Subject: Inspection crawler for our pipe crews

Hello,

We survey sewers and culverts for city utilities and build our own field equipment. We need a six-wheeled, battery-driven pipe inspection crawler, steered by radio, that shows our crews the pipe wall where nobody can walk. We will build 50 a year.

It has to run in round pipes from 400 mm bore upwards and turn on the spot in wider ones. Old joints are offset by up to 20 mm. The floor is slippery, so every wheel should keep pressing on it there. It should cover 20 m a minute. One person lowers it down the manhole, so ready to run it may measure 450 x 300 x 300 mm and weigh 11 kg. If it dies in the pipe we haul it back on a rope, with up to 250 N.

The crew needs a 4K picture ahead, sideways and straight up at the crown, with 8,000 lm of light. A charge must last three hours at an average draw of 85 W, and the radio must hold over 120 m of pipe. Our vans carry 25.2 V, 3 A chargers for 22.2 V lithium packs, with a 5.5 x 2.5 mm plug. The crawler is hosed down after each job, so IP66.

On some jobs it carries our laser scanner, 0.3 kg. The scanner's foot takes four M3 screws, 36 mm apart along the vehicle and 48 mm across. It needs Ethernet and 12 V, 1 A through an eight-pin M8 plug.

Our workshop is a small-batch machine shop with two fitters. The budget carries one mould and no other form tools. Parts and labour should stay under 9,000 euros a crawler.

Regards,
Head of field equipment

# The design

**What the pipe and the rope ask**

The limit is 11 kg, but my first sum of the pieces is 12.5 kg. With the scanner I size for 12.8 kg: 126 N, or 21 N a wheel. On rubble three wheels may carry everything, 42 N each. With a grip coefficient of 1 such a wheel slips at 42 N x 61 mm = 2.6 N m. Turning on the spot drags the front and rear tyres sideways, but with all six wheels down a tyre slips before it asks for more than 21 N x 61 mm = 1.3 N m. So 2.6 N m sizes the drive.

**Six wheels on a 20 mm step**

On rigid axles, a front wheel on a 20 mm step leaves the middle one 10 mm in the air. A rocker beam on each side would join two wheels, but the hull would then stand rigidly on four points: two beams and two single wheels. A 20 mm step under one single wheel would still lift another point clear. Each wheel therefore gets its own swing axle, pivoted under the hull 19 mm from the middle plane. It swings from -5 to +10 degrees, which moves the wheel centre 8 mm down and 16 mm up.

The pivot lies 21.5 mm below the axle. In a 400 mm pipe the tyre's shoulder bears on the wall at about 45 degrees, and the low pivot gives that force a 63 mm lever on the spring instead of 48 mm.

The spring is 33 mm long when level and 40 mm free: 7 mm x 3.45 N/mm = 24 N, on a 51 mm arm, or 1.2 N m. A wheel's 21 N on 94 mm asks 2.0 N m, of which the axle's own weight balances about 0.6, so the crawler stands nearly level. In full droop the spring still gives about 10 N. Steel pins stop the droop; a rubber buffer takes the bump.

**One motor a wheel**

One motor a side would save mass, but its chains would have to cross three moving pivots and their seals. I put a 36 mm planetary gear motor into each axle's tube, which leaves the hull free for the battery. It gives 3 N m at 63 rpm and 24 V, against 2.6 N m needed.

This layout sets the width: 14.5 mm to the motor's rear, 97.5 mm of motor, and 41.5 mm of bearings, hub and screw heads make 153.5 mm a side. Motors laid lengthwise would be narrower, but need six bevel boxes on a machine that is already too heavy.

The wheel turns on a stainless stub axle in two 12 x 24 x 6 bearings, 11.5 mm apart. The tyre's middle lies 20 mm inboard of the outer bearing, so the inner one carries 42 x 20 / 11.5 = 73 N. If that wheel also slides sideways, 42 N at the tread add 42 x 61 / 11.5 = 223 N; a bearing of this size carries the 300 N together. The motor's flatted shaft enters a socket in the stub axle and carries torque only.

**Hull, battery and heat**

At 85 W, three hours take 255 Wh. Twelve 26650 cells hold 266 Wh in 218 x 110 x 28 mm. They lie in a milled 6061 hull, above the three motor drivers, which pass their heat to its floor through pads. Computer, network switch and main board stand on a deck plate above, under a ribbed aluminium case. The radio is screwed to a shelf of that case. Its antennas stand outside on a printed hood, on knuckles that let them lean.

**Seeing and lighting**

A bought three-axis gimbal camera stands under a 94 mm dome. Its 33 g head sits about 3 mm off the pitch axis: 0.001 N m, against the motor's 0.012. About the yaw axis 67 g at less than 10 mm ask at most 0.007 N m on a steep ramp, against 0.02. Head and roll arm are nearly balanced about the roll axis.

The LEDs of two lamp pods give 2 x (1,600 + 3,000) = 9,200 lm from 64 W, and light strips add to that. A plastic nose cannot carry this heat away, so each aluminium pod is clamped, bare metal on paste, to an aluminium chin that is clamped under the hull's front shelf. The lamp windows are glass, because dirt baking in front of the LEDs would melt plastic.

**Keeping the water out**

The foam gaskets of nose, tail, hood, pods and dome, 1.2 mm thick, are squeezed to 0.8 mm between hard stops, so the screws clamp solid. Deck and case seal on 2 mm cord in 1.5 mm grooves. The axle tubes have O-rings, a lip seal behind a greased labyrinth, and cable glands. A valve on the hood allows a leak test at 70 mbar.

**Making fifty**

The one mould goes to the tyres, 300 a year in natural rubber. Most load-bearing and heat-carrying pieces are milled or turned from 6061; plates are laser-cut. Nose, hood, tail, case covers and rims are printed in ASA, as milling these shapes would cost far more and moulding them needs tools. The first four are sealed with paint. Printed rims would creep under screw heads, so a steel sleeve takes each screw's clamp. Cost also decides for six identical brushed motors.

**Cables that swing**

Each motor's 4 mm cable leaves its axle above the pivot and crosses in a wide bow to an M8 plug in the belly, so it flexes gently. Folded guards cover cables and plugs. Inside, service loops let deck and case lift 65 mm together before anything is unplugged.

**Building and repairing**

Two drives and their springs are preloaded in one bracket, which is screwed under the hull as a unit. Nose, chin and tail follow, then drivers, tray and battery, then deck, case and hood, and the wheels last. A wheel comes off with five screws. The bracket screws are reached from above: the front axle needs the nose off, whose own screws sit inside the hull under the deck; the others need deck, battery and tray out.

**Check against the brief**

- Length: met, 436 mm.
- Width: missed, 307 mm standing and about 313 mm with the wheels hanging. Gear motors and tubes 7 mm shorter, with the tyres left in place, make it 313 - 14 = 299 mm; so short a motor with 2.6 N m that still makes 20 m a minute has to be found.
- Height: met, about 279 mm standing and 279 + 8 = 287 mm with the wheels hanging. For this both antennas lean 60 degrees, outward and back; at 49 degrees it would be 298 + 8 = 306 mm.
- Mass: missed, about 12.5 kg. Six separate drives are the price of the suspension. The 1.5 kg, and what the chin's ribs, the larger pack and the button's guard add, must come out of the walls of hull, case and axle tubes. That is more than two fifths of the 3.6 kg I sum for these pieces; how thin they may get has to be worked out, and deck plate and axle brackets may have to give some too.
- 400 mm bore: met. When the crawler stands level, an antenna's tip lies 108 mm beside and 134 mm above the pipe's middle, or 172 mm from it. That leaves 200 - 172 = 28 mm, of which a joint can take 20. Leaned 49 degrees and almost straight outward, it would have only 3 mm.
- 20 mm joints: met for wheel contact. With both front wheels 20 mm up the hull pitches, and the middle wheels drop 7 mm of the 8 they have. Climbing a joint on a slimy floor is to be tested.
- Turning on the spot: met on a flat floor, at most 1.3 N m needed of 3; to be tested in a round pipe, where fewer wheels may carry the weight.
- Speed: 24 m a minute at 24 V and about 22 at 22.2 V; to be tested on a nearly empty pack. Below about 20 V the same sum gives less than 20 m; if light running doesn't make that up, the shorter motor needs a faster gear.
- Rope: with all 250 N on one handle loop, its upper screw takes 250 x 117 / 25 = 1,170 N, or 133 MPa, which an M4 A2 screw bears. The loop itself is to be pull-tested. Switched off, the drivers leave the motors free to turn. If only the radio link is lost, they short the motors, which brakes the wheels. From about 126 x 144 / 222 = 82 N a pull at the top of the loops can then lift the front. The rope's bridle therefore hooks into two lower eyes, 85 mm up at the loops' feet: lifting then takes 126 x 144 / 85 = 213 N, and even wedged in a 400 mm pipe, where they bear at 45 degrees, the tyres slide at 126 / cos 45 = 178 N. Hauling in that state is still to be tested. All 250 N on one eye load that loop's lower screw with 250 x 62 / 37 = 419 N, less than the upper one bears.
- View and 4K: met by the camera, 90 degrees up and 270 to each side. Sharpness through the dome, whose middle lies 15 mm below the camera's, is to be tested.
- Light: not shown even cold. Of the LEDs' 9,200 lm the glass passes about 92%, or 8,460, and the spots' collimators take more; if less than 8,000 is measured, brighter LEDs are needed. In still air I expect the pods to dim to about 70%, at best 5,900 lm, after some minutes: missed there. The chin needs cooling ribs for at least 8,000 / 5,900 = 1.36 times the heat, as LEDs driven harder waste more; the ribs' size is still open, and they add mass.
- Three hours: to be tested on a new pack, and missed as it ages. A full new pack holds 4% more than 85 W takes, but the diode in the charging line ends the charge at about 24.9 V, which may cost as much. It takes a larger pack, which adds mass, and a charging line without the diode's drop. Lamp pods and electronics alone draw 64 + 27 = 91 W at full light, so undimmed light would shorten the run.
- Radio over 120 m: to be tested.
- IP66: to be tested. The camera relies on the dome for its sealing.
- Scanner: met; four M3 threads on 36 x 48 mm, and a capped eight-pin M8 socket with Ethernet and its own 12 V, 1 A supply.
- Charger: met; a charge takes about four hours and ends 0.3 V below the charger's 25.2 V.
- One mould: met.
- 9,000 euros: not costed; parts and labour have to be priced before release. Printed housings, laser-cut plates and one motor type serve it.

A wheel started by radio can catch a hand, so the crawler's main switch is worked by a red stop button in the tail, 25 mm across. Pressed, it cuts all current, and the wheels turn free; turned, it springs out, and the motors wait for the console's start command.

Two more weak spots: the battery has no hatch, and rubble can press the stop button when the crawler backs up. The button ends 1 mm short of the handle loops' rear faces, which keeps a flat wall off it, but not a stone between them. The crawler then comes back on the rope. The tail still needs a guard that keeps stones off the button and lets a hand reach it.

Sewers can hold explosive gas, and brushed motors spark. The crawler has no explosion protection; whether the crews need it must be asked of the buyer.

**Not yet fit for the manhole**

Shorter drives, lower mass, a ribbed chin, a larger pack and the button's guard hold up the release. The model that follows has none of these five.

design.py (build123d, millimetres) builds the pieces and their assembly, and ends with product, the parts list, where each made piece names the folder of its shop programs. Its other words: bodies: what moves as one, the first standing still; joins: how the copies of a body hold; joints: a tree, each at 0 in the pose drawn; stops: copies that meet at the end of a range; rolls: how it runs on the floor; springs: their two ends; cables: drawn only; order: each copy with the way it comes from, and how far; show: about six seconds of the product at work; along: threaded on before the wire is fixed; yearly: how many are made in a year; spec: the ratings, loads, sizes and flows of such a product; drives: what moves each axis; tools: tool points with their payload. Part 1 of 4:

FILE: design.py
"""Six-wheeled wireless pipe inspection crawler on sprung swing axles, with a gimbal camera under a dome.

Chassis pieces are drawn from the chassis datum, the floor under the middle axle: x forward, y left, z up.
Axle pieces are drawn along their axle: z outward from the robot's middle plane, y up.
A "place" is a Location on a face, with z out of the metal: the holes and the screw that share it agree.
"""
import math
from functools import cache

from build123d import *


UP, DOWN = (Align.CENTER, Align.CENTER, Align.MIN), (Align.CENTER, Align.CENTER, Align.MAX)
SIDES = (-1, 1)  # right, left


def facing(point, normal, x_dir=None):
    """A place at a point, looking along a normal."""
    return Location(Plane(point, x_dir or ((0, 1, 0) if abs(normal[0]) > 0.9 else (1, 0, 0)), normal))


def circle_of(diameter, count, z, start=0):
    """Places on a bolt circle."""
    return [Rot(Z=start + 360 * k / count) * Pos(diameter / 2, 0, z) for k in range(count)]


def sunk(places, depth):
    """The same places, further into the metal."""
    return [place * Pos(0, 0, -depth) for place in places]


def each(frames, places):
    """The same places in several frames."""
    return [frame * place for frame in frames for place in places]


def mirrored(half):
    """The corners of an outline that is symmetric about its first axis, from one half."""
    return [*half, *[(u, -v) for u, v in reversed(half)]]


# ---- Threads and seals
PITCHES = {2: 0.4, 2.5: 0.45, 3: 0.5, 4: 0.7, 5: 0.8}
TAP_DRILLS = {2: 1.6, 2.5: 2.05, 3: 2.5, 4: 3.3, 5: 4.2}
CLEARANCES = {2: 2.4, 2.5: 2.9, 3: 3.4, 4: 4.5}
HEAD_ROOMS = {2.5: 5, 3: 6, 4: 8}  # counterbores
COUNTERSINK = 2.25  # times the thread, for ISO 10642
LEAD_IN = 0.4
RUN_OUT = 2  # pitches of drilled hole under a blind thread
M3_THREAD, POST_THREAD, LOOP_THREAD, COVER_THREAD, HOOD_THREAD, STRIP_THREAD, BEZEL_THREAD = 7, 4.2, 8.2, 6, 5.2, 4.8, 4.8  # depths
INSERT_LENGTHS = {2.5: 4, 3: 4, 4: 6}
CORD_D, GROOVE_W, GROOVE_DEPTH = 2, 2.7, 1.5
GASKET_GAP, FOAM_T = 0.8, 1.2  # a flat gasket's room, and its free thickness in closed-cell EPDM foam
RECESS_PLAY, LAND_D = 0.2, 6.5  # foam lies in a recess or between lands, so that the screws clamp solid
CABLE_D, CABLE_SEAL_D, CABLE_SEAL_L, CABLE_SEAL_SQUEEZE = 4, 7, 6.5, 1  # a motor cable's gland: a rubber ring, squeezed by a hollow screw
GLAND_THREAD, GLAND_PITCH, GLAND_THREAD_L, GLAND_FLATS, GLAND_HEAD = 8, 1, 8, 8, 4  # that screw, to DIN 3871
GLAND_DEPTH, GLAND_TAPPED = 10, 6  # its bore
GLAND_IN = GLAND_DEPTH - CABLE_SEAL_L + CABLE_SEAL_SQUEEZE
SOCKET_THREAD, SOCKET_PITCH, SOCKET_HOLE_D, SOCKET_NOSE, SOCKET_TAIL = 10, 0.75, 10.2, 9, 7  # M8 panel socket to IEC 61076-2-104, fitted from behind
PLUG_THREAD, PLUG_DROP, PLUG_TAIL = 5, 12.5, 21  # its angled plug

# ---- Running gear
AXLE_PITCH, AXLE_Z = 144, 61
AXLES = (AXLE_PITCH, 0, -AXLE_PITCH)
PIVOT_Y, PIVOT_UP = 19, -21.5  # the swing pivot, from the middle plane and from the axle: low, so that a gripping tyre still works the spring
DROOP, BUMP, CRUSH, RAISED = -5, 10, 12, 9  # degrees of swing; the buffer touches at BUMP, and gives as far as CRUSH
WHEELS = [("front right", AXLE_PITCH, -1, 0, 32), ("front left", AXLE_PITCH, 1, RAISED, 0),
          ("middle right", 0, -1, RAISED, 38), ("middle left", 0, 1, 0, 0),
          ("rear right", -AXLE_PITCH, -1, 0, 6), ("rear left", -AXLE_PITCH, 1, 0, 0)]  # name, x, side, swing, turn of the hub

HOUSING_D, HOUSING_START, HOUSING_END = 46, 13, 122
MOTOR_BORE, MOTOR_FACE, MOTOR_WALL = 36.5, 112, 3
MOTOR_D, MOTOR_BOSS_D, MOTOR_SHAFT_D, MOTOR_FLAT, MOTOR_SHAFT_L = 36, 22, 8, 3, 20  # 36 mm planetary gearbox face
GEARBOX_L, CAN_L, ENCODER_L, ENCODER_D, ENCODER_PLUG = 39.5, 48, 10, 26, (13, 5, 5)
CARRIER_SPIGOT_D, SPIGOT_PLAY, SPIGOT_L = 35, 0.05, 4.5
LUG_W, LUG_END, LUG_BELOW, LUG_R = HOUSING_D, 28, 28, 3  # the square block that takes pivots and cable, and meets the droop stop
SADDLE_W, SADDLE_FILLET, RAMP = 30, 10.5, (52, 67)  # the flat back of the tube, and its ramp for the buffer
HORN_W, HORN, HORN_TOP, HORN_R = 13.5, (34, 41), 33, 1  # the spring's seat on it
HORN_BEVEL = 4  # at 45 degrees on its back, so that the horn passes under the buffer in droop
LEAD_Y, LEAD_UP, LEAD_HOLE_D = 21.5, 17, 5  # the motor cable's way through the lug
SPRING_UP, SPRING_D, SPRING_WIRE, SPRING_POCKET_D, SPRING_POCKET = 29.5, 10, 1.3, 10.5, 2
SPRING_COILS, SPRING_FREE = 11, 40
BUFFER_Y, BUFFER_SIZE, BUFFER_T = 51, (SADDLE_W, 16), 6
HOUSING_PCD, CAP_T, FLANGE_T, CAP_BORE = 41, 3, 3, 29
RING_CORD, RING_GROOVE, RING_GROOVE_DEPTH = 1.5, (1.2, 3.2), 1.15  # O-rings on the spigots, from their roots
BEARING_BORE, BEARING_D, BEARING_W = 12, 24, 6  # 6901
SEAT_PRESS, JOURNAL_PRESS = 0.01, 0.01  # K7 and k6
BEARINGS_AT, CARRIER_D, CARRIER_END, CARRIER_SHOULDER_D = (118.5, 130), 30, 143, 21.5
LIP_SEAL_BORE, LIP_SEAL_W = 15, 5
COLLAR_D, COLLAR_L = BEARING_D - 0.6, 3  # it runs in the carrier's mouth, as a greased labyrinth before the seal
AXLE_START, SOCKET_DEPTH, SOCKET_PLAY = 116.2, 16.3, 0.1
CIRCLIP_GROOVE_D, CIRCLIP_GROOVE_W, CIRCLIP_T = 11.5, 1.1, 1  # DIN 471
HUB_FLANGE_D, HUB_SEAT, HUB_FACE, HUB_CAP_D, HUB_CAP_PROUD, HUB_PCD = 35, 147.5, 150.5, 20.5, 1, 30
LIMITER, LIMITER_HOLE_D = (3.2, 4.5), 4.4  # a steel sleeve through the rim under each screw, which takes its clamp
CAP_SCREWS = [place * Rot(X=180) for place in circle_of(HOUSING_PCD, 3, HOUSING_START - CAP_T, 30)]
CARRIER_SCREWS = circle_of(HOUSING_PCD, 4, HOUSING_END + FLANGE_T, 45)
MOTOR_SCREWS = circle_of(28, 4, MOTOR_FACE + MOTOR_WALL, 45)
RIM_SCREWS = circle_of(HUB_PCD, 5, HUB_FACE)
PIVOTS = [facing((s * LUG_W / 2, PIVOT_UP, PIVOT_Y), (s, 0, 0)) for s in SIDES]
LEAD_PORTS = [facing((s * LUG_W / 2, LEAD_UP, LEAD_Y), (s, 0, 0)) for s in SIDES]  # the cable takes one; the other is for the drive's leak test, and is then plugged

TYRE_MID, TYRE_W, TYRE_R, KNOB_H, TYRE_WALL = 113, 62, 61, 3.5, 2
SHOULDER_DROP, SHOULDER_R, SIDEWALL_R, SIDEWALL_DEPTH, KNOB_FOOT_R, TREAD_PITCHES = 5, 6.5, 42, 8, 48.5, 22
KNOB_ROWS = [(0, 10, 11, 0), (12, 9, 10.5, 0.5), (26.5, 15, 11, 0)]  # from the middle, width, length, stagger
BEAD_R, BEAD_W = 33, 41
BEAD_RING_R, BEAD_RING_T, RIM_LIP_R, RIM_BORE_R, HUB_FACE_R = 38.5, 2.5, 31, 29.5, 20
CONE_ROOT, CONE_WALL, RIM_LIP_H = 119, 2.7, 2

BRACKET_T, BRACKET_W, CHEEK_IN, CHEEK_T, EAR_R, NOTCH_TOP = 6, 96, LUG_W / 2 + 1.2, 6, 7, 15
LEDGE_DOWN, LEG_HALF, LEG_FILLET, BUFFER_ROOM = 32, 30, 10.5, 1.5  # each cheek steps in to its legs, and the cable guard lies under the step
RIB_T, RIB_H, RIB_FILLET, HORN_SLOT_W, HORN_SLOT_R = 6, 13, 10.5, HORN_W + 1.5, 2.6  # both springs press on the rib
SPRING_PIN_D, SPRING_PIN_L, STOP_UP = 6, 12, 21
BUSH_D, BUSH_L, BUSH_FLANGE_D, BUSH_FLANGE_T, PIVOT_D, PIVOT_L = 8, 6, 12, 1, 6, 12
PIVOT_SEAT = 4  # the shoulder enters the lug so far, and spares the thread's neck the bending
BRACKET_SCREWS = [(sx * 11.5, sy * 30) for sx in SIDES for sy in SIDES]
BRACKET_DOWELS, DOWEL_D, DOWEL_L, DOWEL_PROUD, DOWEL_PRESS, DOWEL_PLAY = [(-18, 0), (18, 0)], 4, 10, 2, 0.03, 0.1
DOWEL_SOCKET = 2.4  # blind, so that the hull stays shut
LEAD_SLOT, LEAD_SLOT_DOWN, LEAD_ENTRY_Y = (60, 13), 20, 6.5  # open to the notch: a drive comes up with its cable there, and moves out into place
LEAD_WAYS = (-1, 1, 1)  # each axle's cables leave aft or forward, and cross over to the far side
SOCKET_REACH, SOCKET_Y, SOCKET_SLANT, LEAD_FREE = 63, 42, 10, 66  # the socket from its axle, the plug's turn, and the cable's length from gland to plug
SKID_T, SKID_BEND_R, SKID_HALF, SKID_GAP, SKID_EAR_Y, SKID_SCREW_Y, SKID_THREAD = 1.5, 1.5, 50, 1, 39.5, 43.5, 7.5  # the cable guard, from bracket to bracket
SKID_DRAIN, SKID_DRAINS, SKID_RELIEF = (50, 4), (-28, 0, 28), (25, 12)  # the reliefs pass the pivot screws' heads

# ---- Hull and deck
BELLY, FLOOR_T, SHELF_TOP, STEP_Z, HULL_TOP = 98, 3.5, 103, 121, 147
HULL_REAR, HULL_FRONT, SHELF_END = -171, 115, 190
KEEL_HALF, WELL_HALF, FLANK_HALF = 60, 70, 79.5
BUTTRESS, BUTTRESS_RAMP = (54, 96), 6
FLOOR_Z = BELLY + FLOOR_T
STERN_HALF, DECK_WIDE = 53, (-130, 108)
STERN_SLOPE = (FLANK_HALF - STERN_HALF) / (DECK_WIDE[0] - HULL_REAR)
BAY, BAY_HALF, BAY_CORNER, POCKET_R = (-159.5, 102), 57.5, 13.5, 6.5
CORD_MARGIN = 3
RELIEF_L, RELIEF_HALF, RELIEF_TOP, RELIEF_R = 74, 64.5, 133, 9  # room in the wells for a tyre at full bump
DRIVERS = [Pos(38, 0), Pos(-40, 0), Pos(-100, 0) * Rot(Z=180)]  # for the front, middle and rear axle
DRIVER_SIZE, DRIVER_Z, BOARD_T, BOSS_D = (40, 66), 105, 1.6, 7
BOARD_R, BOARD_HOLE_D, MOTOR_PLUG_Y = 2, 2.7, 13
PEG_D, PEG_IN, PEG_PITCH = 3, 4.6, 10.7  # the locating pegs of a Micro-Fit plug, from the board's edge
DRIVER_HOLES = [(sx * 16, sy * 29) for sx in SIDES for sy in SIDES]
DRIVER_POSTS = [board * Pos(x, y, DRIVER_Z) for board in DRIVERS for x, y in DRIVER_HOLES]
PLINTH_SIZE, TRAY_POST_H, TRAY_STUD = (10, 34), 8, 5
NOSE_PORT_Z, NOSE_PORT_D, TAIL_PORT_Z, TAIL_PORT_D = 133, 16, 113, 12
DECK_T = 4
DECK_TOP = HULL_TOP + DECK_T
DECK_SCREWS = [Pos(x, s * y, DECK_TOP) for x, y in ((111.3, 22), (111.3, 65.5), (-137, 66), (-166.7, 16), (-166.7, 46)) for s in SIDES]
DECK_HATCH, HATCH_HALF = (63, 86), 54
GUARD, GUARD_T, GUARD_ARCH_R, GUARD_HOLES = (-144, -106), 2, 62, [(-130, 140), (-118, 140)]  # in (x, z)
GUARD_SCREWS = [facing((x, s * (WELL_HALF + GUARD_T), z), (0, s, 0)) for s in SIDES for x, z in GUARD_HOLES]
TRAY_Z, TRAY_T, TRAY_LIP, TRAY_BEND_R = DRIVER_Z + BOARD_T + TRAY_POST_H, 1, 10, 1
BATTERY_X, BATTERY_SIZE, BATTERY_PLAY = -37, (218, 110, 28), 0.5  # twelve 26650 cells, four abreast, and their board at the front end
PAD_T, PAD_GAP, LINER_T = 2, 1.45, 0.5
BATTERY_Z = TRAY_Z + TRAY_T + PAD_GAP + LINER_T

# ---- Ribbed case and hood
CASE_REAR, CASE_FRONT, EAVES_Z, CASE_TOP, ROOF_HALF = -119, 97, 171, 185.5, 54
ROOF_ANGLE = math.degrees(math.atan2(CASE_TOP - EAVES_Z, FLANK_HALF - ROOF_HALF))
FLUTES, FLUTE_PITCH, FLUTE_MID, FLUTE_MOUTH, FLUTE_FLOOR, FLUTE_DEPTH, FLUTE_R = 8, 22.3, -6, 18, 8, 5, 4.5
CASE_END_WALL, CASE_ROOMS = 10, [(66.5, 172), (56, 177)]  # half width, ceiling
CASE_CORD_MARGIN, ROOF_HATCH, ROOF_HATCH_HALF = 2.7, (-90, 84), 43
CASE_SCREW_Y, CASE_BOLT_Z = 74, 127
CASE_SCREWS = [facing((x, s * CASE_SCREW_Y, HULL_TOP), (0, 0, -1)) for x in (-108, FLUTE_MID - FLUTE_PITCH, FLUTE_MID + 2 * FLUTE_PITCH) for s in SIDES]
CASE_BOLTS = [facing((FLUTE_MID + rib * FLUTE_PITCH, s * CASE_SCREW_Y, CASE_BOLT_Z), (0, 0, -1)) for rib in (-3, 4) for s in SIDES]
COVER_T = 10.8
ROOF_SCREW_IN, ROOF_THREAD = 3.5, 4.7  # from the ridge; the screws keep blind holes for accessories clean
ROOF_SCREWS = [Pos(x, s * ROOF_HALF, CASE_TOP) * Rot(X=-s * ROOF_ANGLE) * Pos(0, s * ROOF_SCREW_IN, 0) for s in SIDES for x in (42, 68)]
HOOD_SEAL_W = 2.5
COVER_HOLES = [(s * y, z) for y, z in ((74, 157), (69, 170), (55, 179), (33, 180.5), (11, 180.5)) for s in SIDES]
COVERS = [Pos(CASE_FRONT, 0, 0), Pos(CASE_REAR, 0, 0) * Rot(Z=180)]
COVER_SCREWS = [facing((COVER_T, y, z), (1, 0, 0)) for y, z in COVER_HOLES]
HOOD_Z, HOOD_FLANGE_T, HOOD_FLANGE, HOOD_FLANGE_HALF = CASE_TOP, 4, (-101, 95), 52.5
HOOD, HOOD_HALF, HOOD_TOP, HOOD_R, HOOD_WALL = (-92, 76), 30.5, HOOD_Z + 21.6, 6, 3
HOOD_SEAT = HOOD_Z + HOOD_FLANGE_T
HOOD_HOLE_D = 3.6  # ISO 273 coarse, for the shrinkage of a long print
HOOD_SCREWS = [Pos(x, s * 48, HOOD_SEAT) for x in range(-96, 91, 31) for s in SIDES] + [Pos(x, y, HOOD_SEAT) for x in (-96, 90) for y in (-22, 0, 22)]
SCANNER_X, SCANNER_PLATE, SCANNER_PLATE_T, SCANNER_FOOT, HOOD_BOSS_H = 22, (58, 56), 3, (48, 36), 8
SCANNER_SCREWS, SCANNER_TAPS = ([Pos(SCANNER_X + sx * length / 2, sy * width / 2, HOOD_TOP + SCANNER_PLATE_T) for sx in SIDES for sy in SIDES]
                                for length, width in (SCANNER_FOOT, SCANNER_FOOT[::-1]))  # the plate's own screws, and four free M3 for the scanner's foot
SCANNER_SOCKET = facing((60, HOOD_HALF - HOOD_WALL, HOOD_SEAT + 7), (0, -1, 0))
STATUS_LAMP, STATUS_LAMP_D, STATUS_LAMP_SEAT = Pos(SCANNER_X + 2, -21, HOOD_TOP), 5, 5  # its tip stays under the plate's face
ANTENNA_X, ANTENNA_Y, ANTENNA_POST, ANTENNA_L, ANTENNA_BEND, SMA_D = -30, 37.5, 27, 122, 60, 6.35  # 1/4-36 SMA
ANTENNAS = [Pos(ANTENNA_X, s * ANTENNA_Y, HOOD_SEAT) * Rot(Z=s * 140) for s in SIDES]  # they lean outward and back
VALVE, VALVE_D, VALVE_H, VALVE_CAP_D, VALVE_CAP_H = Pos(-72, -ANTENNA_Y, HOOD_SEAT), 8, 27, 14, 10
VALVE_PITCH, VALVE_CAP_THREAD, VALVE_CAP_CHAMFER = 1, 5.5, 1  # M8 x 1
CAP_FLUTE_D, CAP_FLUTE_DEPTH, CAP_FLUTE_L = 5, 0.6, 6
CAP_FLUTES = circle_of(VALVE_CAP_D + CAP_FLUTE_D - 2 * CAP_FLUTE_DEPTH, 8, VALVE_CAP_H)
HOOD_NOTCHES, HOOD_NOTCH_W, HOOD_NOTCH_DEPTH = [(ANTENNA_X, -1), (ANTENNA_X, 1), (VALVE.position.X, -1)], 22, 3  # finger room
RADIO_X, RADIO_SIZE, RADIO_SHELF_T, RADIO_SHELF, RADIO_TONGUE_HALF = -47, (62, 46, 11), 3, (-44, -6), 25
RADIO_Z = CASE_ROOMS[1][1] + RADIO_SHELF_T  # it stands on the case's own metal, which takes its heat
FOOT_T = 4.5  # feet of the radio, computer and Ethernet switch
RADIO_HOLES = [(sx * 35, sy * 19) for sx in SIDES for sy in SIDES]
RADIO_SCREWS = [Pos(RADIO_X + x, y, RADIO_Z + FOOT_T) for x, y in RADIO_HOLES]
MAIN_BOARD, MAIN_SIZE, MAIN_POST_H = Pos(20, 0, DECK_TOP), (80, 112), 5
MAIN_HOLES = [(x, s * 51.5) for x in (-35, 19) for s in SIDES]
COMPUTER, COMPUTER_SIZE = Pos(-78, -16.5, DECK_TOP), (56, 88, 19)
SWITCH, SWITCH_SIZE = Pos(-78, 44.5, DECK_TOP), (52, 32, 13)
COMPUTER_HOLES = [(sx * 24, sy * 40.5) for sx in SIDES for sy in SIDES]
SWITCH_HOLES = [(sx * 22.5, sy * 12.5) for sx in SIDES for sy in SIDES]
FRONT_PLUGS = {"middle driver": -48, "front driver": -33.5, "button": -22.5, "right lamps": -13, "nose strips": -3.5, "left lamps": 6,
               "battery": 19.5, "charger": 32, "rear driver": 44}  # y of the main board's plugs
REAR_PLUGS = {"computer": -22, "scanner link": 7, "camera link": 24, "switch": 36}  # for what stays on the deck
TOP_PLUGS = {"right strip": -35, "status lamp": -17, "radio": -8, "scanner": 5, "camera": 22, "left strip": 35}  # for what comes with case, hood and nose
TOP_PLUG_X, TOP_PLUG_H = -19, 8  # these stand upright under the roof's opening, where fingers reach them
MAIN_POSTS = [MAIN_BOARD * Pos(x, y) for x, y in MAIN_HOLES]
UNIT_SCREWS = [unit * Pos(x, y, FOOT_T) for unit, holes in ((COMPUTER, COMPUTER_HOLES), (SWITCH, SWITCH_HOLES)) for x, y in holes]

# ---- Light strips
STRIP_W, STRIP_GASKET_T, STRIP_GAP, STRIP_COVER_T, STRIP_EDGE_R = 19, 2, 1.4, 4, 1.5
DECK_STRIP_L, NOSE_STRIP_L, STRIP_SCREW_IN, STRIP_SCREW_SEAT = 84, 56, 5, 2.5
STRIP_ROOM_IN, STRIP_ROOM_W, STRIP_ROOM_DEPTH, STRIP_BOARD_T, STRIP_LEAD_D, STRIP_LEAD_DEPTH, STRIP_ROOM_R = 10, 12, 2, 1, 6, 11, 3
DECK_STRIPS = [Pos(-8, s * FLANK_HALF, EAVES_Z) * Rot(X=-s * ROOF_ANGLE) * Pos(0, -s * 17.5, 0) for s in SIDES]

# ---- Nose
NOSE_REAR, NOSE_FRONT, NOSE_BROW, NOSE_SLOPE, NOSE_FACE_HALF, NOSE_WALL = HULL_FRONT + GASKET_GAP, 216.5, 134, 23, 33.5, 4
SHOULDER_X, SHOULDER_HALF, SHOULDER_PITCH, SHOULDER_BEVEL = 135, 82, 18, 1
SHOULDER_Z = (134, 146, 149, 157.5)  # at SHOULDER_X: root, lower and upper edge of the side band, top of the block behind it
NOSE_STRIPS = [Pos(SHOULDER_X, s * SHOULDER_HALF, SHOULDER_Z[2]) * Rot(Y=SHOULDER_PITCH) * Rot(X=-s * 45) * Pos(29.5, -s * 10.5, 0) for s in SIDES]
TUNNEL_END, TUNNEL_HALF, TUNNEL_TOP, NOSE_FLOOR = 160, 44, 116, 123  # over the front axle's screws
NOSE_SCREWS = [facing((BAY[1], s * 40, z), (-1, 0, 0)) for z in (125, 139) for s in SIDES]
NOSE_WASHER = (4.3, 9)  # ISO 7089 M4, as thick as the gasket's room
ARCH_R, ARCH_SIDE, ARCH_SHOULDER = 62.5, TYRE_MID - TYRE_W / 2 - 1.5, (6, 10)  # room for the front tyre at full bump
DOME_CENTRE, DOME_R, DOME_WALL, DOME_FLANGE_D, DOME_FLANGE_T = (170, 0, 164), 47, 2, 99, 2
DOME_RISE = (DOME_CENTRE[2] - NOSE_BROW) * math.cos(math.radians(NOSE_SLOPE)) - (NOSE_FRONT - DOME_CENTRE[0]) * math.sin(math.radians(NOSE_SLOPE))
DOME_SEAT = Pos(DOME_CENTRE) * Rot(Y=NOSE_SLOPE) * Pos(0, 0, -DOME_RISE)
DOME_MOUTH_D, DOME_RING_D, DOME_RING_T, DOME_PCD = 87, 110, 5, 104
DOME_RING_BORE, DOME_RING_RECESS, DOME_RING_LAP, DOME_SCREW_SEAT = 2 * DOME_R + 0.6, DOME_FLANGE_D + 0.6, GASKET_GAP + DOME_FLANGE_T, 4
DOME_SCREWS = circle_of(DOME_PCD, 6, DOME_SCREW_SEAT, 30)
CHIN_REAR, CHIN_FOOT, CHIN_BOTTOM, CHIN_SLOPE, CHIN_KNEE = 179.5, 190, 72, 45, (205, 43.5)
CHIN_SCREWS = [facing((185.5, y, 79), (0, 0, -1)) for y in (-38, 0, 38)]
CHIN_FLOAT = 0.5  # it is drawn against both lamp pods before its screws are tightened
CHIN_HOLE_D = 4 + 2 * CHIN_FLOAT
CHIN_STEP, CHIN_POCKET, CHIN_POCKET_HALF, CHIN_POCKET_Z, CHIN_POCKET_R = SHELF_END + CHIN_FLOAT + 0.3, (193, 205), 32, 91, 3.5

# ---- Lamp pods; outlines are (y, z) of the left one
BARREL_REAR, POD_REAR, POD_FRONT, BEZEL_T, BARREL_FLAT = 193, 200.4, 209, 2, 11  # the barrel is flat underneath, to clear the tyre
WINDOW_T, WINDOW_LAP, LEDGE_IN, WINDOW_SEAL_T, WINDOW_SEAL_GAP = 2, 1.7, 0.5, 2, 1.6  # the window lies on its gasket, under the bezel
LED_SEAT, SPOT_SEAT, SPOT_WELL_D, SPOT_WIRES, SPOT_WIRES_D = 203.5, 195.3, 18, (82.5, 120.5), 4  # room for a 20 mm collimator on a 16 mm board
CHEEK = POD_REAR - GASKET_GAP  # the nose's face behind a pod
SPOT, SPOT_R, SPOT_RIM, POD_R, BARREL_R = (90, 126), 11, 5, 19, 17
FLOOD, FLOOD_SIZE, FLOOD_R, WAIST_R = (67, 113.5), (25, 16), 3.5, 4
POD_BOTTOM, POD_INNER = 94.5, 41
POD_CORNERS = [(85, POD_BOTTOM), (50, POD_BOTTOM), (POD_INNER, 102), (POD_INNER, 127), (47, 134), (74, 134)]
BEZEL_HOLES = [(SPOT[0] + 15 * math.cos(math.radians(a)), SPOT[1] + 15 * math.sin(math.radians(a))) for a in (120, 70, 20, -30, -80)]
BEZEL_HOLES += [(81.5, 99.5), (69, 99.5), (56.5, 99.5), (46, 106), (50, 129), (63, 129), (74, 129)]
FLOOD_LED, POD_LEAD, POD_LEAD_D = (70.8, 113.5), (59, 113.5), 7
POD_WELL_D, POD_HOLES, POD_STOPS, POD_GASKET_END = 6, [(47.5, 117), (56.5, 129)], [(63, 122.5)], 68  # the screws lie in wells under the bezel
POD_SCREWS = [(*hole, LED_SEAT) for hole in POD_HOLES]  # y, z, x
HEAT_SCREW = (51, 99.6, LED_SEAT)  # clamps the pod on the chin, bare metal with thermal paste, as the chin is on the hull's shelf

# ---- Gimbal camera
GIMBAL_CENTRE, GIMBAL_BRACKET_T, LENS_FACE = (172.5, 0, 179), 3, 20
YAW, ROLL, PITCH = -5, 20, 10  # degrees: to the left, right side down, up
GIMBAL_FOOT = NOSE_FLOOR + GIMBAL_BRACKET_T - GIMBAL_CENTRE[2]
GIMBAL_FOOT_SCREWS = [place * Rot(X=180) for place in circle_of(36, 4, GIMBAL_FOOT - GIMBAL_BRACKET_T)]
GIMBAL_EARS = [(-6.5, s * 32) for s in SIDES]

# ---- Tail and handle loops
TAIL_FRONT, TAIL_L, TAIL_HALF, TAIL_BOTTOM, TAIL_TOP, TAIL_R = HULL_REAR - GASKET_GAP, 34, 39.5, 101, 163, 13
TAIL_REAR = TAIL_FRONT - TAIL_L
TAIL_ROOM, TAIL_ROOM_HALF, TAIL_WALL, PANEL_HOLE_D, PANEL_DEPTH = (105, 140), 30, 3, 12.2, 12
STOP_HEAD_D, STOP_HEAD_H, STOP_THREAD, STOP_THREAD_L, STOP_DEPTH = 25, 10, 16, 8, 20  # the stop button; its head stays in front of the loops' rear faces
TAIL_SCREWS = [facing((TAIL_REAR + 5, s * 35, z), (-1, 0, 0)) for z in (106, 140) for s in SIDES]
BUTTON, CHARGE_SOCKET, VENT = [facing((TAIL_REAR, y, z), (-1, 0, 0)) for y, z in ((-10, 117), (20, 116), (8, 130))]
LOOP_Y, LOOP_T, LOOP_REAR, LOOP_BOTTOM, LOOP_WAIST = 47, 12, -217, 104, 148
LOOP_EYE, LOOP_R, LOOP_BAND, LOOP_THROAT, LOOP_THROAT_R = (-196, 222.5), 14.5, 7, (-193, 151), 14
ROPE_EYE_R, ROPE_HOLE_R = 11, 5.5
ROPE_EYE = (LOOP_REAR + ROPE_EYE_R, 85)  # low, so that braked tyres slide before the rope lifts the front
LOOP_GRIP, LOOP_SCREW_Z = 18, (110, 131)
LOOP_SCREWS = [facing((HULL_REAR - LOOP_GRIP, 0, z), (-1, 0, 0)) for z in LOOP_SCREW_Z]
LOOPS = [Pos(0, s * LOOP_Y, 0) for s in SIDES]


# ================================================================ Features


def drill(places, diameter, depth):
    with Locations(*places):
        Cylinder(diameter / 2, depth, align=DOWN, mode=Mode.SUBTRACT)


def counterbore(places, diameter, height):
    with Locations(*places):
        Cylinder(diameter / 2, height, align=UP, mode=Mode.SUBTRACT)


def countersink(places, thread):
    with Locations(*places):
        Cone(0, COUNTERSINK * thread / 2, COUNTERSINK * thread / 2, align=DOWN, mode=Mode.SUBTRACT)


def lands(places, height=GASKET_GAP):
    """Stops that stand up through a gasket."""
    with Locations(*places):
        Cylinder(LAND_D / 2, height, align=DOWN)


def lead_in(places, diameter):
    """The chamfer at the mouth of a hole that something is pushed into."""
    with Locations(*places):
        Cone(0, diameter / 2 + LEAD_IN, diameter / 2 + LEAD_IN, align=DOWN, mode=Mode.SUBTRACT)


def tap(places, thread, depth):
    """Blind tapped holes, with the drilled run-out under them."""
    drill(places, thread, depth)
    drill(places, TAP_DRILLS[thread], depth + RUN_OUT * PITCHES[thread])


def insert_holes(places, thread, spare=2):
    """Blind holes for heat-set inserts."""
    drill(places, thread + 1, INSERT_LENGTHS[thread] + spare)


def outline(corners, radius=0):
    """A closed polygon as a sketch, with rounded corners."""
    with BuildSketch(mode=Mode.PRIVATE) as sketch:
        with BuildLine():
            Polyline(*corners, close=True)
        make_face()
        if radius:
            fillet(sketch.vertices(), radius)
    return Sketch([face if face.normal_at().Z > 0 else -face for face in sketch.faces()])


def rounded(length, width, radius):
    """A rounded rectangle as a sketch."""
    with BuildSketch(mode=Mode.PRIVATE) as sketch:
        RectangleRounded(length, width, radius)
    return sketch.sketch


def panel(span, half, radius, grow=0):
    """A rounded rectangle over a span of x, symmetric about the middle plane."""
    return Pos(sum(span) / 2, 0) * rounded(span[1] - span[0] + 2 * grow, 2 * (half + grow), radius + grow)


def prism(sketch, plane, start, end, mode=Mode.ADD):
    """Extrudes a sketch between two offsets of a plane."""
    extrude(plane.offset(start) * sketch, end - start, dir=plane.z_dir, mode=mode)


def turned(points, mode=Mode.ADD):
    """Revolves an outline of (radius, z) about z."""
    revolve(Plane.XZ * outline(points), Axis.Z, mode=mode)


def grown(shape, *amounts):
    """A sketch offset by one amount after another."""
    with BuildSketch(mode=Mode.PRIVATE) as sketch:
        add(shape)
        for amount in amounts:
            offset(amount=amount)
    return sketch.sketch


def cord_groove(room, margin):
    return grown(room, margin + GROOVE_W / 2) - grown(room, margin - GROOVE_W / 2)


def flutes():
    """The flutes of both flanks, seen from above."""
    floor, run = FLANK_HALF - FLUTE_DEPTH, (FLUTE_MOUTH - FLUTE_FLOOR) / 2
    with BuildSketch(mode=Mode.PRIVATE) as flute:
        Polygon((-FLUTE_FLOOR / 2, floor), (FLUTE_FLOOR / 2, floor), (FLUTE_FLOOR / 2 + 1.2 * run, floor + 1.2 * FLUTE_DEPTH),
                (-FLUTE_FLOOR / 2 - 1.2 * run, floor + 1.2 * FLUTE_DEPTH), align=None)
        fillet(flute.vertices().group_by(Axis.Y)[0], FLUTE_R)
    places = [Pos(FLUTE_MID + (k - (FLUTES - 1) / 2) * FLUTE_PITCH, 0) * Rot(Z=turn) for k in range(FLUTES) for turn in (0, 180)]
    return [place * flute.sketch for place in places]


# ================================================================ Running gear


def lug_outline():
    return Pos(0, (HOUSING_D / 2 - LUG_BELOW) / 2) * rounded(LUG_W, HOUSING_D / 2 + LUG_BELOW, LUG_R)


def saddle_outline():
    """The motor housing's section beyond its lug, as high as the horn."""
    with BuildSketch(mode=Mode.PRIVATE) as section:
        Circle(HOUSING_D / 2)
        Rectangle(SADDLE_W, HORN_TOP, align=(Align.CENTER, Align.MIN))
        fillet([v for v in section.vertices() if 1 < v.Y < HOUSING_D / 2], SADDLE_FILLET)
    return section.sketch


def ramp_height(z):
    """The ramp lies flat against the buffer at full bump."""
    tilt = math.radians(BUMP)
    return PIVOT_UP + (BELLY - BUFFER_T - AXLE_Z - PIVOT_UP - (z - PIVOT_Y) * math.sin(tilt)) / math.cos(tilt)


def horn_outline():
    """From above, in the housing's own place."""
    return Plane.XZ * Pos(0, sum(HORN) / 2) * rounded(HORN_W, HORN[1] - HORN[0], HORN_R)


HORN_BEVEL_ENDS = [(HORN_TOP, HORN[1] - HORN_BEVEL), (HORN_TOP - HORN_BEVEL, HORN[1])]
SPRING_FOOT = facing((0, SPRING_UP, HORN[0] + SPRING_POCKET), (0, 0, -1))
PIVOT_THREAD, HOUSING_THREAD = 10.7, 6


def make_motor_housing():
    top = HOUSING_D / 2
    with BuildPart() as housing:
        prism(saddle_outline(), Plane.XY, LUG_END, RAMP[1])
        prism(outline([(top, LUG_END), (top, RAMP[0]), *[(ramp_height(z), z) for z in RAMP], (HORN_TOP, RAMP[1]), (HORN_TOP, LUG_END)]), Plane.YZ, -top, top, Mode.SUBTRACT)
        extrude(Pos(0, top, 0) * horn_outline(), HORN_TOP - top, dir=(0, 1, 0))
        prism(outline([*HORN_BEVEL_ENDS, (HORN_TOP, HORN[1])]), Plane.YZ, -top, top, Mode.SUBTRACT)
        prism(lug_outline(), Plane.XY, HOUSING_START, LUG_END)
        with Locations((0, 0, RAMP[1])):
            Cylinder(top, HOUSING_END - RAMP[1], align=UP)
        bore, recess, wall = MOTOR_BORE / 2, CARRIER_SPIGOT_D / 2, MOTOR_FACE + MOTOR_WALL
        pilot = (MOTOR_BOSS_D + SPIGOT_PLAY) / 2
        turned([(0, HOUSING_START), (bore + 0.4, HOUSING_START), (bore, HOUSING_START + 0.7), (bore, MOTOR_FACE), (pilot, MOTOR_FACE), (pilot, wall),
                (recess, wall), (recess, HOUSING_END - 0.7), (recess + 0.4, HOUSING_END), (0, HOUSING_END)], Mode.SUBTRACT)
        drill(MOTOR_SCREWS, CLEARANCES[3], MOTOR_WALL)
        tap(sunk(CAP_SCREWS, CAP_T) + sunk(CARRIER_SCREWS, FLANGE_T), 2.5, HOUSING_THREAD)
        drill(PIVOTS, PIVOT_D, PIVOT_SEAT)
        tap(sunk(PIVOTS, PIVOT_SEAT), 5, PIVOT_THREAD)
        drill(LEAD_PORTS, CABLE_SEAL_D, GLAND_DEPTH)
        drill(LEAD_PORTS, GLAND_THREAD, GLAND_TAPPED)
        lead_in(LEAD_PORTS, GLAND_THREAD)
        drill(LEAD_PORTS[:1], LEAD_HOLE_D, LUG_W)
        counterbore([SPRING_FOOT], SPRING_POCKET_D, SPRING_POCKET)
    return housing.part


def spigot_profile(diameter, root, way):
    """(radius, z) along a spigot with its O-ring groove and lead-in, from its root to its end."""
    r, groove, (near, far) = (diameter - SPIGOT_PLAY) / 2, diameter / 2 - RING_GROOVE_DEPTH, RING_GROOVE
    steps = [(r, 0), (r, near), (groove, near), (groove, far), (r, far), (r, SPIGOT_L - LEAD_IN), (r - LEAD_IN, SPIGOT_L)]
    return [(radius, root + way * z) for radius, z in steps]


def make_end_cap():
    r, back = HOUSING_D / 2, HOUSING_START - CAP_T
    with BuildPart() as cap:
        turned([(0, back), (r - LEAD_IN, back), (r, back + LEAD_IN), (r, HOUSING_START), *spigot_profile(MOTOR_BORE, HOUSING_START, 1),
                (CAP_BORE / 2, HOUSING_START + SPIGOT_L), (CAP_BORE / 2, HOUSING_START), (0, HOUSING_START)])
        drill(CAP_SCREWS, CLEARANCES[2.5], CAP_T)
    return cap.part


def seat_profile(mouth, floor):
    """(radius, z) into a bearing's seat, as far as its shoulder."""
    r = (BEARING_D - SEAT_PRESS) / 2
    return [(r + LEAD_IN, mouth), (r, mouth + math.copysign(LEAD_IN, floor - mouth)), (r, floor), (CARRIER_SHOULDER_D / 2, floor)]


CARRIER_SEATS = seat_profile(HOUSING_END - SPIGOT_L, BEARINGS_AT[0] + BEARING_W), seat_profile(CARRIER_END, BEARINGS_AT[1])
CARRIER_NOSE = [(CARRIER_D / 2 - LEAD_IN, CARRIER_END), (CARRIER_D / 2, CARRIER_END - LEAD_IN), (CARRIER_D / 2, HOUSING_END + FLANGE_T), (HOUSING_D / 2, HOUSING_END + FLANGE_T)]


def make_bearing_carrier():
    with BuildPart() as carrier:
        turned([*CARRIER_SEATS[0], *reversed(CARRIER_SEATS[1]), *CARRIER_NOSE, (HOUSING_D / 2, HOUSING_END), *spigot_profile(CARRIER_SPIGOT_D, HOUSING_END, -1)])
        drill(CARRIER_SCREWS, CLEARANCES[2.5], FLANGE_T)
    return carrier.part


def d_section(play=0):
    """The gearbox shaft's section: 8 across, 7 over the flat."""
    r = (MOTOR_SHAFT_D + play) / 2
    with BuildSketch(mode=Mode.PRIVATE) as section:
        Circle(r)
        with Locations((MOTOR_FLAT + play / 2 + r, 0)):
            Rectangle(2 * r, 2 * r, mode=Mode.SUBTRACT)
    return section.sketch


SOCKET_MOUTH_D, SOCKET_MOUTH_L, SOCKET_PILOT_D, SOCKET_PILOT_DEPTH = 8.2, 4.2, 7, 23  # the mouth guides the broach; the pilot fills the D, and takes the chips
SOCKET_PILOT = facing(((MOTOR_FLAT - MOTOR_SHAFT_D / 2) / 2, 0, AXLE_START), (0, 0, -1))
COLLAR = (HUB_SEAT - FLANGE_T - COLLAR_L, HUB_SEAT - FLANGE_T)
JOURNAL_R, AXLE_SHOULDER, AXLE_END = (BEARING_BORE + JOURNAL_PRESS) / 2, BEARINGS_AT[1] + BEARING_W, HUB_FACE + HUB_CAP_PROUD
AXLE_SHANK = [(JOURNAL_R - 0.3, AXLE_START), (JOURNAL_R, AXLE_START + 0.3), (JOURNAL_R, AXLE_SHOULDER), (LIP_SEAL_BORE / 2 - 0.3, AXLE_SHOULDER),
              (LIP_SEAL_BORE / 2, AXLE_SHOULDER + 0.7), (LIP_SEAL_BORE / 2, COLLAR[0]), *[(COLLAR_D / 2, z) for z in COLLAR], (HUB_FLANGE_D / 2, COLLAR[1])]
AXLE_CAP = [(HUB_CAP_D / 2 - LEAD_IN, AXLE_END), (HUB_CAP_D / 2, AXLE_END - LEAD_IN), (HUB_CAP_D / 2, HUB_SEAT), (HUB_FLANGE_D / 2, HUB_SEAT)]
CIRCLIP_GROOVE = (BEARINGS_AT[0] - CIRCLIP_GROOVE_W, BEARINGS_AT[0])


def make_stub_axle():
    with BuildPart() as axle:
        turned([(0, AXLE_START), *AXLE_SHANK, *reversed(AXLE_CAP), (0, AXLE_END)])
        turned([(r, z) for r, way in ((CIRCLIP_GROOVE_D / 2, 1), (BEARING_BORE, -1)) for z in CIRCLIP_GROOVE[::way]], Mode.SUBTRACT)
        prism(d_section(SOCKET_PLAY), Plane.XY, AXLE_START, AXLE_START + SOCKET_DEPTH, Mode.SUBTRACT)
        counterbore([Pos(0, 0, AXLE_START)], SOCKET_MOUTH_D, SOCKET_MOUTH_L)
        drill([SOCKET_PILOT], SOCKET_PILOT_D, SOCKET_PILOT_DEPTH)
        drill(sunk(RIM_SCREWS, HUB_FACE - HUB_SEAT), 3, FLANGE_T)
    return axle.part


def make_rim():
    inner, outer = TYRE_MID - BEAD_W / 2, TYRE_MID + BEAD_W / 2
    seat, lip, pilot = HUB_FLANGE_D / 2 + 0.4, RIM_LIP_R - 0.15, HUB_CAP_D / 2 + 0.15
    with BuildPart() as rim:
        turned([(pilot, HUB_FACE), (HUB_FACE_R, HUB_FACE), (RIM_BORE_R - 1.2, CONE_ROOT + 4), (RIM_BORE_R, CONE_ROOT + 4), (RIM_BORE_R, outer + RIM_LIP_H), (lip, outer + RIM_LIP_H), (lip, outer),
                (BEAD_R, outer), (BEAD_R, inner), (BEAD_RING_R, inner), (BEAD_RING_R, inner - BEAD_RING_T), (RIM_BORE_R + 0.5, inner - BEAD_RING_T),
                (RIM_BORE_R + 0.5, CONE_ROOT - 11), (RIM_BORE_R - CONE_WALL, CONE_ROOT), (seat, HUB_SEAT), (pilot + 0.5, HUB_SEAT), (pilot, HUB_SEAT + 0.5)])
        drill(RIM_SCREWS, LIMITER_HOLE_D, HUB_FACE - HUB_SEAT)
    return rim.part


def make_bead_ring():
    with BuildPart() as ring:
        Cylinder(BEAD_RING_R, BEAD_RING_T, align=UP)
        Hole(RIM_LIP_R)
    return ring.part


def tyre_section(inset=0):
    """The balloon section in (radius, z), inset from the carcass's skin."""
    crown, half, bead, heel = TYRE_R - KNOB_H - inset, TYRE_W / 2 - max(inset, inset / 2), BEAD_W / 2 - inset, BEAD_RING_R + 0.2 + inset
    side = [(crown - SHOULDER_DROP, half), (SIDEWALL_R + inset / 2, half), (heel, TYRE_W / 2 - SIDEWALL_DEPTH - inset / 2), (heel, bead), (BEAD_R - 1, bead)]
    with BuildSketch(mode=Mode.PRIVATE) as section:
        with BuildLine():
            ThreePointArc((crown - SHOULDER_DROP, -half), (crown, 0), side[0])
            Polyline(*mirrored(side))
        make_face()
        fillet([v for v in section.vertices() if abs(v.Y) > half - 0.1], SHOULDER_R - inset)
    return section.sketch


@cache
def tyre_room():
    """The air inside the tyre, and the bore of its beads."""
    with BuildPart() as room:
        revolve(Plane.XZ * tyre_section(TYRE_WALL), Axis.Z)
        Cylinder(BEAD_R, BEAD_W)
    return room.part


@cache
def tyre_skin():
    """The tyre as one solid lump."""
    with BuildPart(mode=Mode.PRIVATE) as tread:
        for across, width, length, stagger in KNOB_ROWS:
            turn = Rot(Z=-90 + 360 / TREAD_PITCHES * stagger)
            with BuildSketch(mode=Mode.PRIVATE) as knob:
                Rectangle(length, width)
                chamfer(knob.vertices(), 1.2)
            for z in {across, -across}:
                extrude(turn * (Plane.YZ.offset(KNOB_FOOT_R) * Pos(0, z) * knob.sketch), TYRE_R)
        revolve(Plane.XZ * tyre_section(-KNOB_H), Axis.Z, mode=Mode.INTERSECT)
        Cylinder(TYRE_R + 1, TYRE_W - 1, mode=Mode.INTERSECT)
    with BuildPart() as skin:
        revolve(Plane.XZ * tyre_section(), Axis.Z)
        Cylinder(BEAD_R, BEAD_W)
        with PolarLocations(0, TREAD_PITCHES):
            add(tread.part)
    return skin.part


def make_tyre():
    skin, room = tyre_skin(), tyre_room()
    with BuildPart() as tyre:
        add(skin)
        add(room, mode=Mode.SUBTRACT)
    return tyre.part


def make_tyre_foam():
    with BuildPart() as foam:
        revolve(Plane.XZ * tyre_section(TYRE_WALL + 0.1), Axis.Z)
        Cylinder(BEAD_R, BEAD_W, mode=Mode.SUBTRACT)
    return foam.part


def axle_frame(x, side, swing=0):
    """Where an axle's pieces lie, swung up about its pivot."""
    pivot = Pos(0, PIVOT_UP, PIVOT_Y)
    return facing((x, 0, AXLE_Z), (0, side, 0), (-side, 0, 0)) * pivot * Rot(X=-swing) * pivot.inverse()


def tangent(point, centre, radius, side):
    """Where a line from a point touches a circle."""
    to = Vector(*point) - Vector(*centre)
    return Vector(*centre) + to.normalized().rotate(Axis.Z, side * math.degrees(math.acos(radius / to.length))) * radius


def through_cheeks(y, z):
    """Places on the outer faces of both cheeks, for the right axle and the left."""
    return [facing((sx * (CHEEK_IN + CHEEK_T), sy * y, z), (sx, 0, 0)) for sy in SIDES for sx in SIDES]


EAR = (PIVOT_Y, AXLE_Z + PIVOT_UP - BELLY)  # the bracket is drawn from the middle of its top
STOP = (axle_frame(0, 1, DROOP) * Pos(0, STOP_UP, LUG_END + DOWEL_D / 2)).position
BRACKET_PIVOTS, STOP_HOLES = through_cheeks(*EAR), through_cheeks(STOP.Y, STOP.Z - BELLY)
SKID_TAPS = [facing((sx * (CHEEK_IN + CHEEK_T / 2), sy * SKID_SCREW_Y, -LEDGE_DOWN), (0, 0, -1)) for sx in SIDES for sy in SIDES]
SPRING_PIN = facing((0, RIB_T / 2, AXLE_Z + SPRING_UP - BELLY), (0, 1, 0))


def cheek_outline():
    """The axle bracket seen along x, in (y, z): two legs with a notch between them."""
    knee, notch = (LEG_HALF, -LEDGE_DOWN), PIVOT_Y - EAR_R
    touch = tangent(knee, EAR, EAR_R, -1)
    with BuildSketch(mode=Mode.PRIVATE) as cheek:
        with BuildLine():
            Polyline((0, 0), (BRACKET_W / 2, 0), (BRACKET_W / 2, -LEDGE_DOWN), knee, touch)
            ThreePointArc(touch, (PIVOT_Y, EAR[1] - EAR_R), (notch, EAR[1]))
            Line((notch, EAR[1]), (notch, -NOTCH_TOP - notch))
            RadiusArc((notch, -NOTCH_TOP - notch), (0, -NOTCH_TOP), -notch)
            Line((0, -NOTCH_TOP), (0, 0))
        make_face()
        fillet(cheek.vertices().sort_by_distance(knee)[0], LEG_FILLET)
        mirror(about=Plane.YZ)
    return Sketch([face if face.normal_at().Z > 0 else -face for face in cheek.faces()])


def lead_slot():
    """The way of both glands as the axles swing, in (y, z)."""
    with BuildSketch(mode=Mode.PRIVATE) as slot:
        with Locations((0, -LEAD_SLOT_DOWN)):
            SlotOverall(*LEAD_SLOT)
    return slot.sketch


def beside_rib(width, radius):
    """A slot from each face of the rib out through the bracket's end."""
    return [Pos(0, s * (RIB_T + BRACKET_W + 2 * radius) / 2) * rounded(width, BRACKET_W + 2 * radius, radius) for s in SIDES]


def web_slots():
    """Room in the bracket's web for each horn, and at its end for the buffer."""
    width, depth = (size + 2 * BUFFER_ROOM for size in BUFFER_SIZE)
    return [slot + Pos(0, s * BUFFER_Y) * rounded(width, depth, HORN_SLOT_R) for s, slot in zip(SIDES, beside_rib(HORN_SLOT_W, HORN_SLOT_R))]

def make_axle_bracket():
    half = CHEEK_IN + CHEEK_T
    with BuildPart() as bracket:
        prism(cheek_outline(), Plane.YZ, -half, half)
        with Locations((0, 0, -RIB_H)):
            Box(2 * CHEEK_IN, BRACKET_W, BELLY, align=DOWN, mode=Mode.SUBTRACT)
        for room, slot in zip(beside_rib(2 * CHEEK_IN, RIB_FILLET), web_slots()):
            prism(room, Plane.XY, -RIB_H, -BRACKET_T, Mode.SUBTRACT)
            prism(slot, Plane.XY, -BRACKET_T, 0, Mode.SUBTRACT)
        drill(BRACKET_PIVOTS, BUSH_D, CHEEK_T)
        prism(lead_slot(), Plane.YZ, -half, half, Mode.SUBTRACT)
        tap(SKID_TAPS, 2.5, SKID_THREAD)
        drill([Pos(x, y) for x, y in BRACKET_SCREWS], 4, BRACKET_T)
        dowels = [Pos(x, y) for x, y in BRACKET_DOWELS]
        drill(dowels, DOWEL_D - DOWEL_PRESS, RIB_H)
        drill(STOP_HOLES, DOWEL_D - DOWEL_PRESS, CHEEK_T)
        lead_in(dowels + STOP_HOLES, DOWEL_D - DOWEL_PRESS)
        drill([SPRING_PIN], SPRING_PIN_D - DOWEL_PRESS, RIB_T)
        lead_in([SPRING_PIN], SPRING_PIN_D - DOWEL_PRESS)
    return bracket.part


SKID_L, SKID_H = AXLE_PITCH - 2 * CHEEK_IN, LEDGE_DOWN - SKID_GAP  # it is drawn from the middle of its floor's upper face
SKID_SCREWS = [facing((sx * (SKID_L - CHEEK_T) / 2, sy * SKID_SCREW_Y, -SKID_T), (0, 0, -1)) for sx in SIDES for sy in SIDES]


def skid_cutouts():
    """Room for the brackets' legs and their pivot screws, and the drains."""
    leg = rounded(2 * CHEEK_T + SKID_GAP, 2 * SKID_EAR_Y, 1) + [Pos(0, s * PIVOT_Y) * rounded(*SKID_RELIEF, 3) for s in SIDES]
    return [Pos(s * SKID_L / 2, 0) * leg for s in SIDES] + [Pos(0, y) * rounded(*SKID_DRAIN, SKID_DRAIN[1] / 2 - 0.5) for y in SKID_DRAINS]


def make_cable_guard():  # a skid under the motors' cables and plugs
    with BuildPart() as guard:
        with BuildSketch(Plane.YZ) as section:
            for wall, mode in ((SKID_T, Mode.ADD), (0, Mode.SUBTRACT)):
                with Locations((0, SKID_H)):
                    RectangleRounded(2 * (SKID_HALF + wall), 2 * (SKID_H + wall), SKID_BEND_R + wall, mode=mode)
            split(bisect_by=Plane.XZ.offset(-SKID_H), keep=Keep.TOP)
        extrude(section.sketch, SKID_L / 2, both=True)
        for cutout in skid_cutouts():
            prism(cutout, Plane.XY, -SKID_T, 0, Mode.SUBTRACT)
        drill(SKID_SCREWS, CLEARANCES[2.5], SKID_T)
    return guard.part


def make_bump_buffer():  # 70 Shore A
    return gasket(RectangleRounded(*BUFFER_SIZE, 2), thickness=BUFFER_T)


def spring_ends(x, side, swing):
    """The spring lies over the housing, from its horn to the bracket's rib; on tilted seats it stands on their high sides."""
    foot, head = (axle_frame(x, side, swing) * SPRING_FOOT).position, Vector(x, side * RIB_T / 2, AXLE_Z + SPRING_UP)
    lift = (head - foot).normalized() * SPRING_D / 2 * math.tan(math.radians(abs(swing) / 2))
    return foot + lift, head - lift


def spring_length(swing):
    foot, head = spring_ends(0, 1, swing)
    return round((head - foot).length, 1)


def make_axle_spring(swing=0):
    with BuildPart() as spring:
        Cylinder(SPRING_D / 2, spring_length(swing), align=UP)
        Hole(SPRING_D / 2 - SPRING_WIRE)
    return spring.part


def make_loaded_axle_spring():
    return make_axle_spring(RAISED)


# ================================================================ Hull


def stern(half):
    """The two corners by which the stern widens to a half width."""
    return [(HULL_REAR, STERN_HALF), (HULL_REAR + (half - STERN_HALF) / STERN_SLOPE, half)]


def keel_outline(front):
    return outline(mirrored([*stern(KEEL_HALF), (front, KEEL_HALF)]))


def bay_outline():
    return outline(mirrored([(BAY[0], BAY_HALF - BAY_CORNER), (BAY[0] + BAY_CORNER, BAY_HALF), (BAY[1], BAY_HALF)]), POCKET_R)


def hull_outline():
    """The hull's upper band: wheel wells between four buttresses."""
    near, far = BUTTRESS
    side = [(near - BUTTRESS_RAMP, WELL_HALF), (near, FLANK_HALF), (far, FLANK_HALF), (far + BUTTRESS_RAMP, WELL_HALF)]
    with BuildSketch(mode=Mode.PRIVATE) as band:
        add(outline(mirrored([*stern(WELL_HALF), *[(-x, y) for x, y in reversed(side)], *side, (HULL_FRONT, WELL_HALF)])))
        fillet([v for v in band.vertices() if abs(v.Y) < WELL_HALF + 1 and abs(v.X) < HULL_FRONT - 1], POCKET_R)
    return band.sketch


SOCKETS = [Pos(x + lead * SOCKET_REACH, -s * SOCKET_Y, FLOOR_Z) * Rot(Z=s * (90 - lead * SOCKET_SLANT)) for x, lead in zip(AXLES, LEAD_WAYS) for s in SIDES]
NOSE_PORT, TAIL_PORT = facing((HULL_FRONT, 0, NOSE_PORT_Z), (1, 0, 0)), facing((HULL_REAR, 0, TAIL_PORT_Z), (-1, 0, 0))
LOOP_HOLES = [loop * place for loop in LOOPS for place in sunk(LOOP_SCREWS, LOOP_GRIP)]
TAIL_HOLES = sunk(TAIL_SCREWS, HULL_REAR - TAIL_REAR - 5)
FRONT_WALL, REAR_WALL = HULL_FRONT - BAY[1], BAY[0] - HULL_REAR


def under_axles(points, z):
    return [Pos(axle + x, y, z) for axle in AXLES for x, y in points]


def tyre_reliefs():
    return [Pos(x, s * (RELIEF_HALF + 1.5 * RELIEF_R)) * rounded(RELIEF_L, 3 * RELIEF_R, RELIEF_R) for x in AXLES for s in SIDES]


def make_hull():
    with BuildPart() as hull:
        prism(keel_outline(SHELF_END), Plane.XY, BELLY, SHELF_TOP)
        prism(keel_outline(HULL_FRONT), Plane.XY, SHELF_TOP, STEP_Z)
        prism(hull_outline(), Plane.XY, STEP_Z, HULL_TOP)
        for relief in tyre_reliefs():
            prism(relief, Plane.XY, STEP_Z, RELIEF_TOP, Mode.SUBTRACT)
        prism(bay_outline(), Plane.XY, FLOOR_Z, HULL_TOP, Mode.SUBTRACT)
        prism(cord_groove(bay_outline(), CORD_MARGIN), Plane.XY, HULL_TOP - GROOVE_DEPTH, HULL_TOP, Mode.SUBTRACT)
        with Locations(*DRIVER_POSTS):
            Cylinder(BOSS_D / 2, DRIVER_Z - FLOOR_Z, align=DOWN)
        for board in DRIVERS:
            prism(board * rounded(*PLINTH_SIZE, 3), Plane.XY, FLOOR_Z, DRIVER_Z - GASKET_GAP)
        tap(DRIVER_POSTS, 2.5, POST_THREAD)
        tap(sunk(DECK_SCREWS, DECK_T), 3, M3_THREAD)
        drill(CASE_BOLTS, CLEARANCES[3], HULL_TOP - CASE_BOLT_Z)
        counterbore(CASE_BOLTS, HEAD_ROOMS[3], CASE_BOLT_Z - STEP_Z)
        counterbore(under_axles(BRACKET_SCREWS, BELLY), CLEARANCES[4], SHELF_TOP - BELLY)
        counterbore(under_axles(BRACKET_DOWELS, BELLY), DOWEL_D + DOWEL_PLAY, DOWEL_SOCKET)
        drill(SOCKETS, SOCKET_HOLE_D, FLOOR_T)
        drill(CHIN_SCREWS, CLEARANCES[4], SHELF_TOP - CHIN_BOTTOM)
        drill(NOSE_SCREWS, CLEARANCES[4], FRONT_WALL)
        drill([NOSE_PORT], NOSE_PORT_D, FRONT_WALL)
        drill([TAIL_PORT], TAIL_PORT_D, REAR_WALL)
        tap(LOOP_HOLES, 4, LOOP_THREAD)
        tap(TAIL_HOLES + sunk(GUARD_SCREWS, GUARD_T), 3, M3_THREAD)
    return hull.part


def deck_outline():
    return outline(mirrored([*stern(FLANK_HALF), (DECK_WIDE[1], FLANK_HALF), (HULL_FRONT, WELL_HALF)]), 1.5) - flutes()


def deck_windows():
    """The cable hatch, and a lightening window under the main board."""
    return [panel(DECK_HATCH, HATCH_HALF, 5), panel((-40, 52), 42, 8)]


def make_deck_plate():
    with BuildPart() as deck:
        prism(deck_outline() - deck_windows(), Plane.XY, HULL_TOP, DECK_TOP)
        drill(DECK_SCREWS, CLEARANCES[3], DECK_T)
        countersink(DECK_SCREWS, 3)
        drill(CASE_SCREWS + sunk(CASE_BOLTS, HULL_TOP - CASE_BOLT_Z), CLEARANCES[3], DECK_T)
        countersink(CASE_SCREWS, 3)
        drill(MAIN_POSTS + sunk(UNIT_SCREWS, FOOT_T), 2.5, DECK_T)
    return deck.part


def make_wheel_guard():
    low, high = STEP_Z + 0.5, HULL_TOP - 0.5
    plate = outline([(GUARD[0], low), (GUARD[1], low), (GUARD[1], high), (GUARD[0], high)], 2)
    return gasket(plate - Pos(AXLES[-1], RELIEF_TOP + 1 - GUARD_ARCH_R) * Circle(GUARD_ARCH_R), GUARD_HOLES, CLEARANCES[3], GUARD_T)


TRAY_HALF = (BATTERY_SIZE[0] / 2 + BATTERY_PLAY, BATTERY_SIZE[1] / 2 + BATTERY_PLAY)  # inside its lips
TRAY_LIPS = (90, 190)  # lengths of the end and side lips
TRAY_HOLES = [Pos(-BATTERY_X, 0, TRAY_T - DRIVER_Z) * post for post in DRIVER_POSTS]
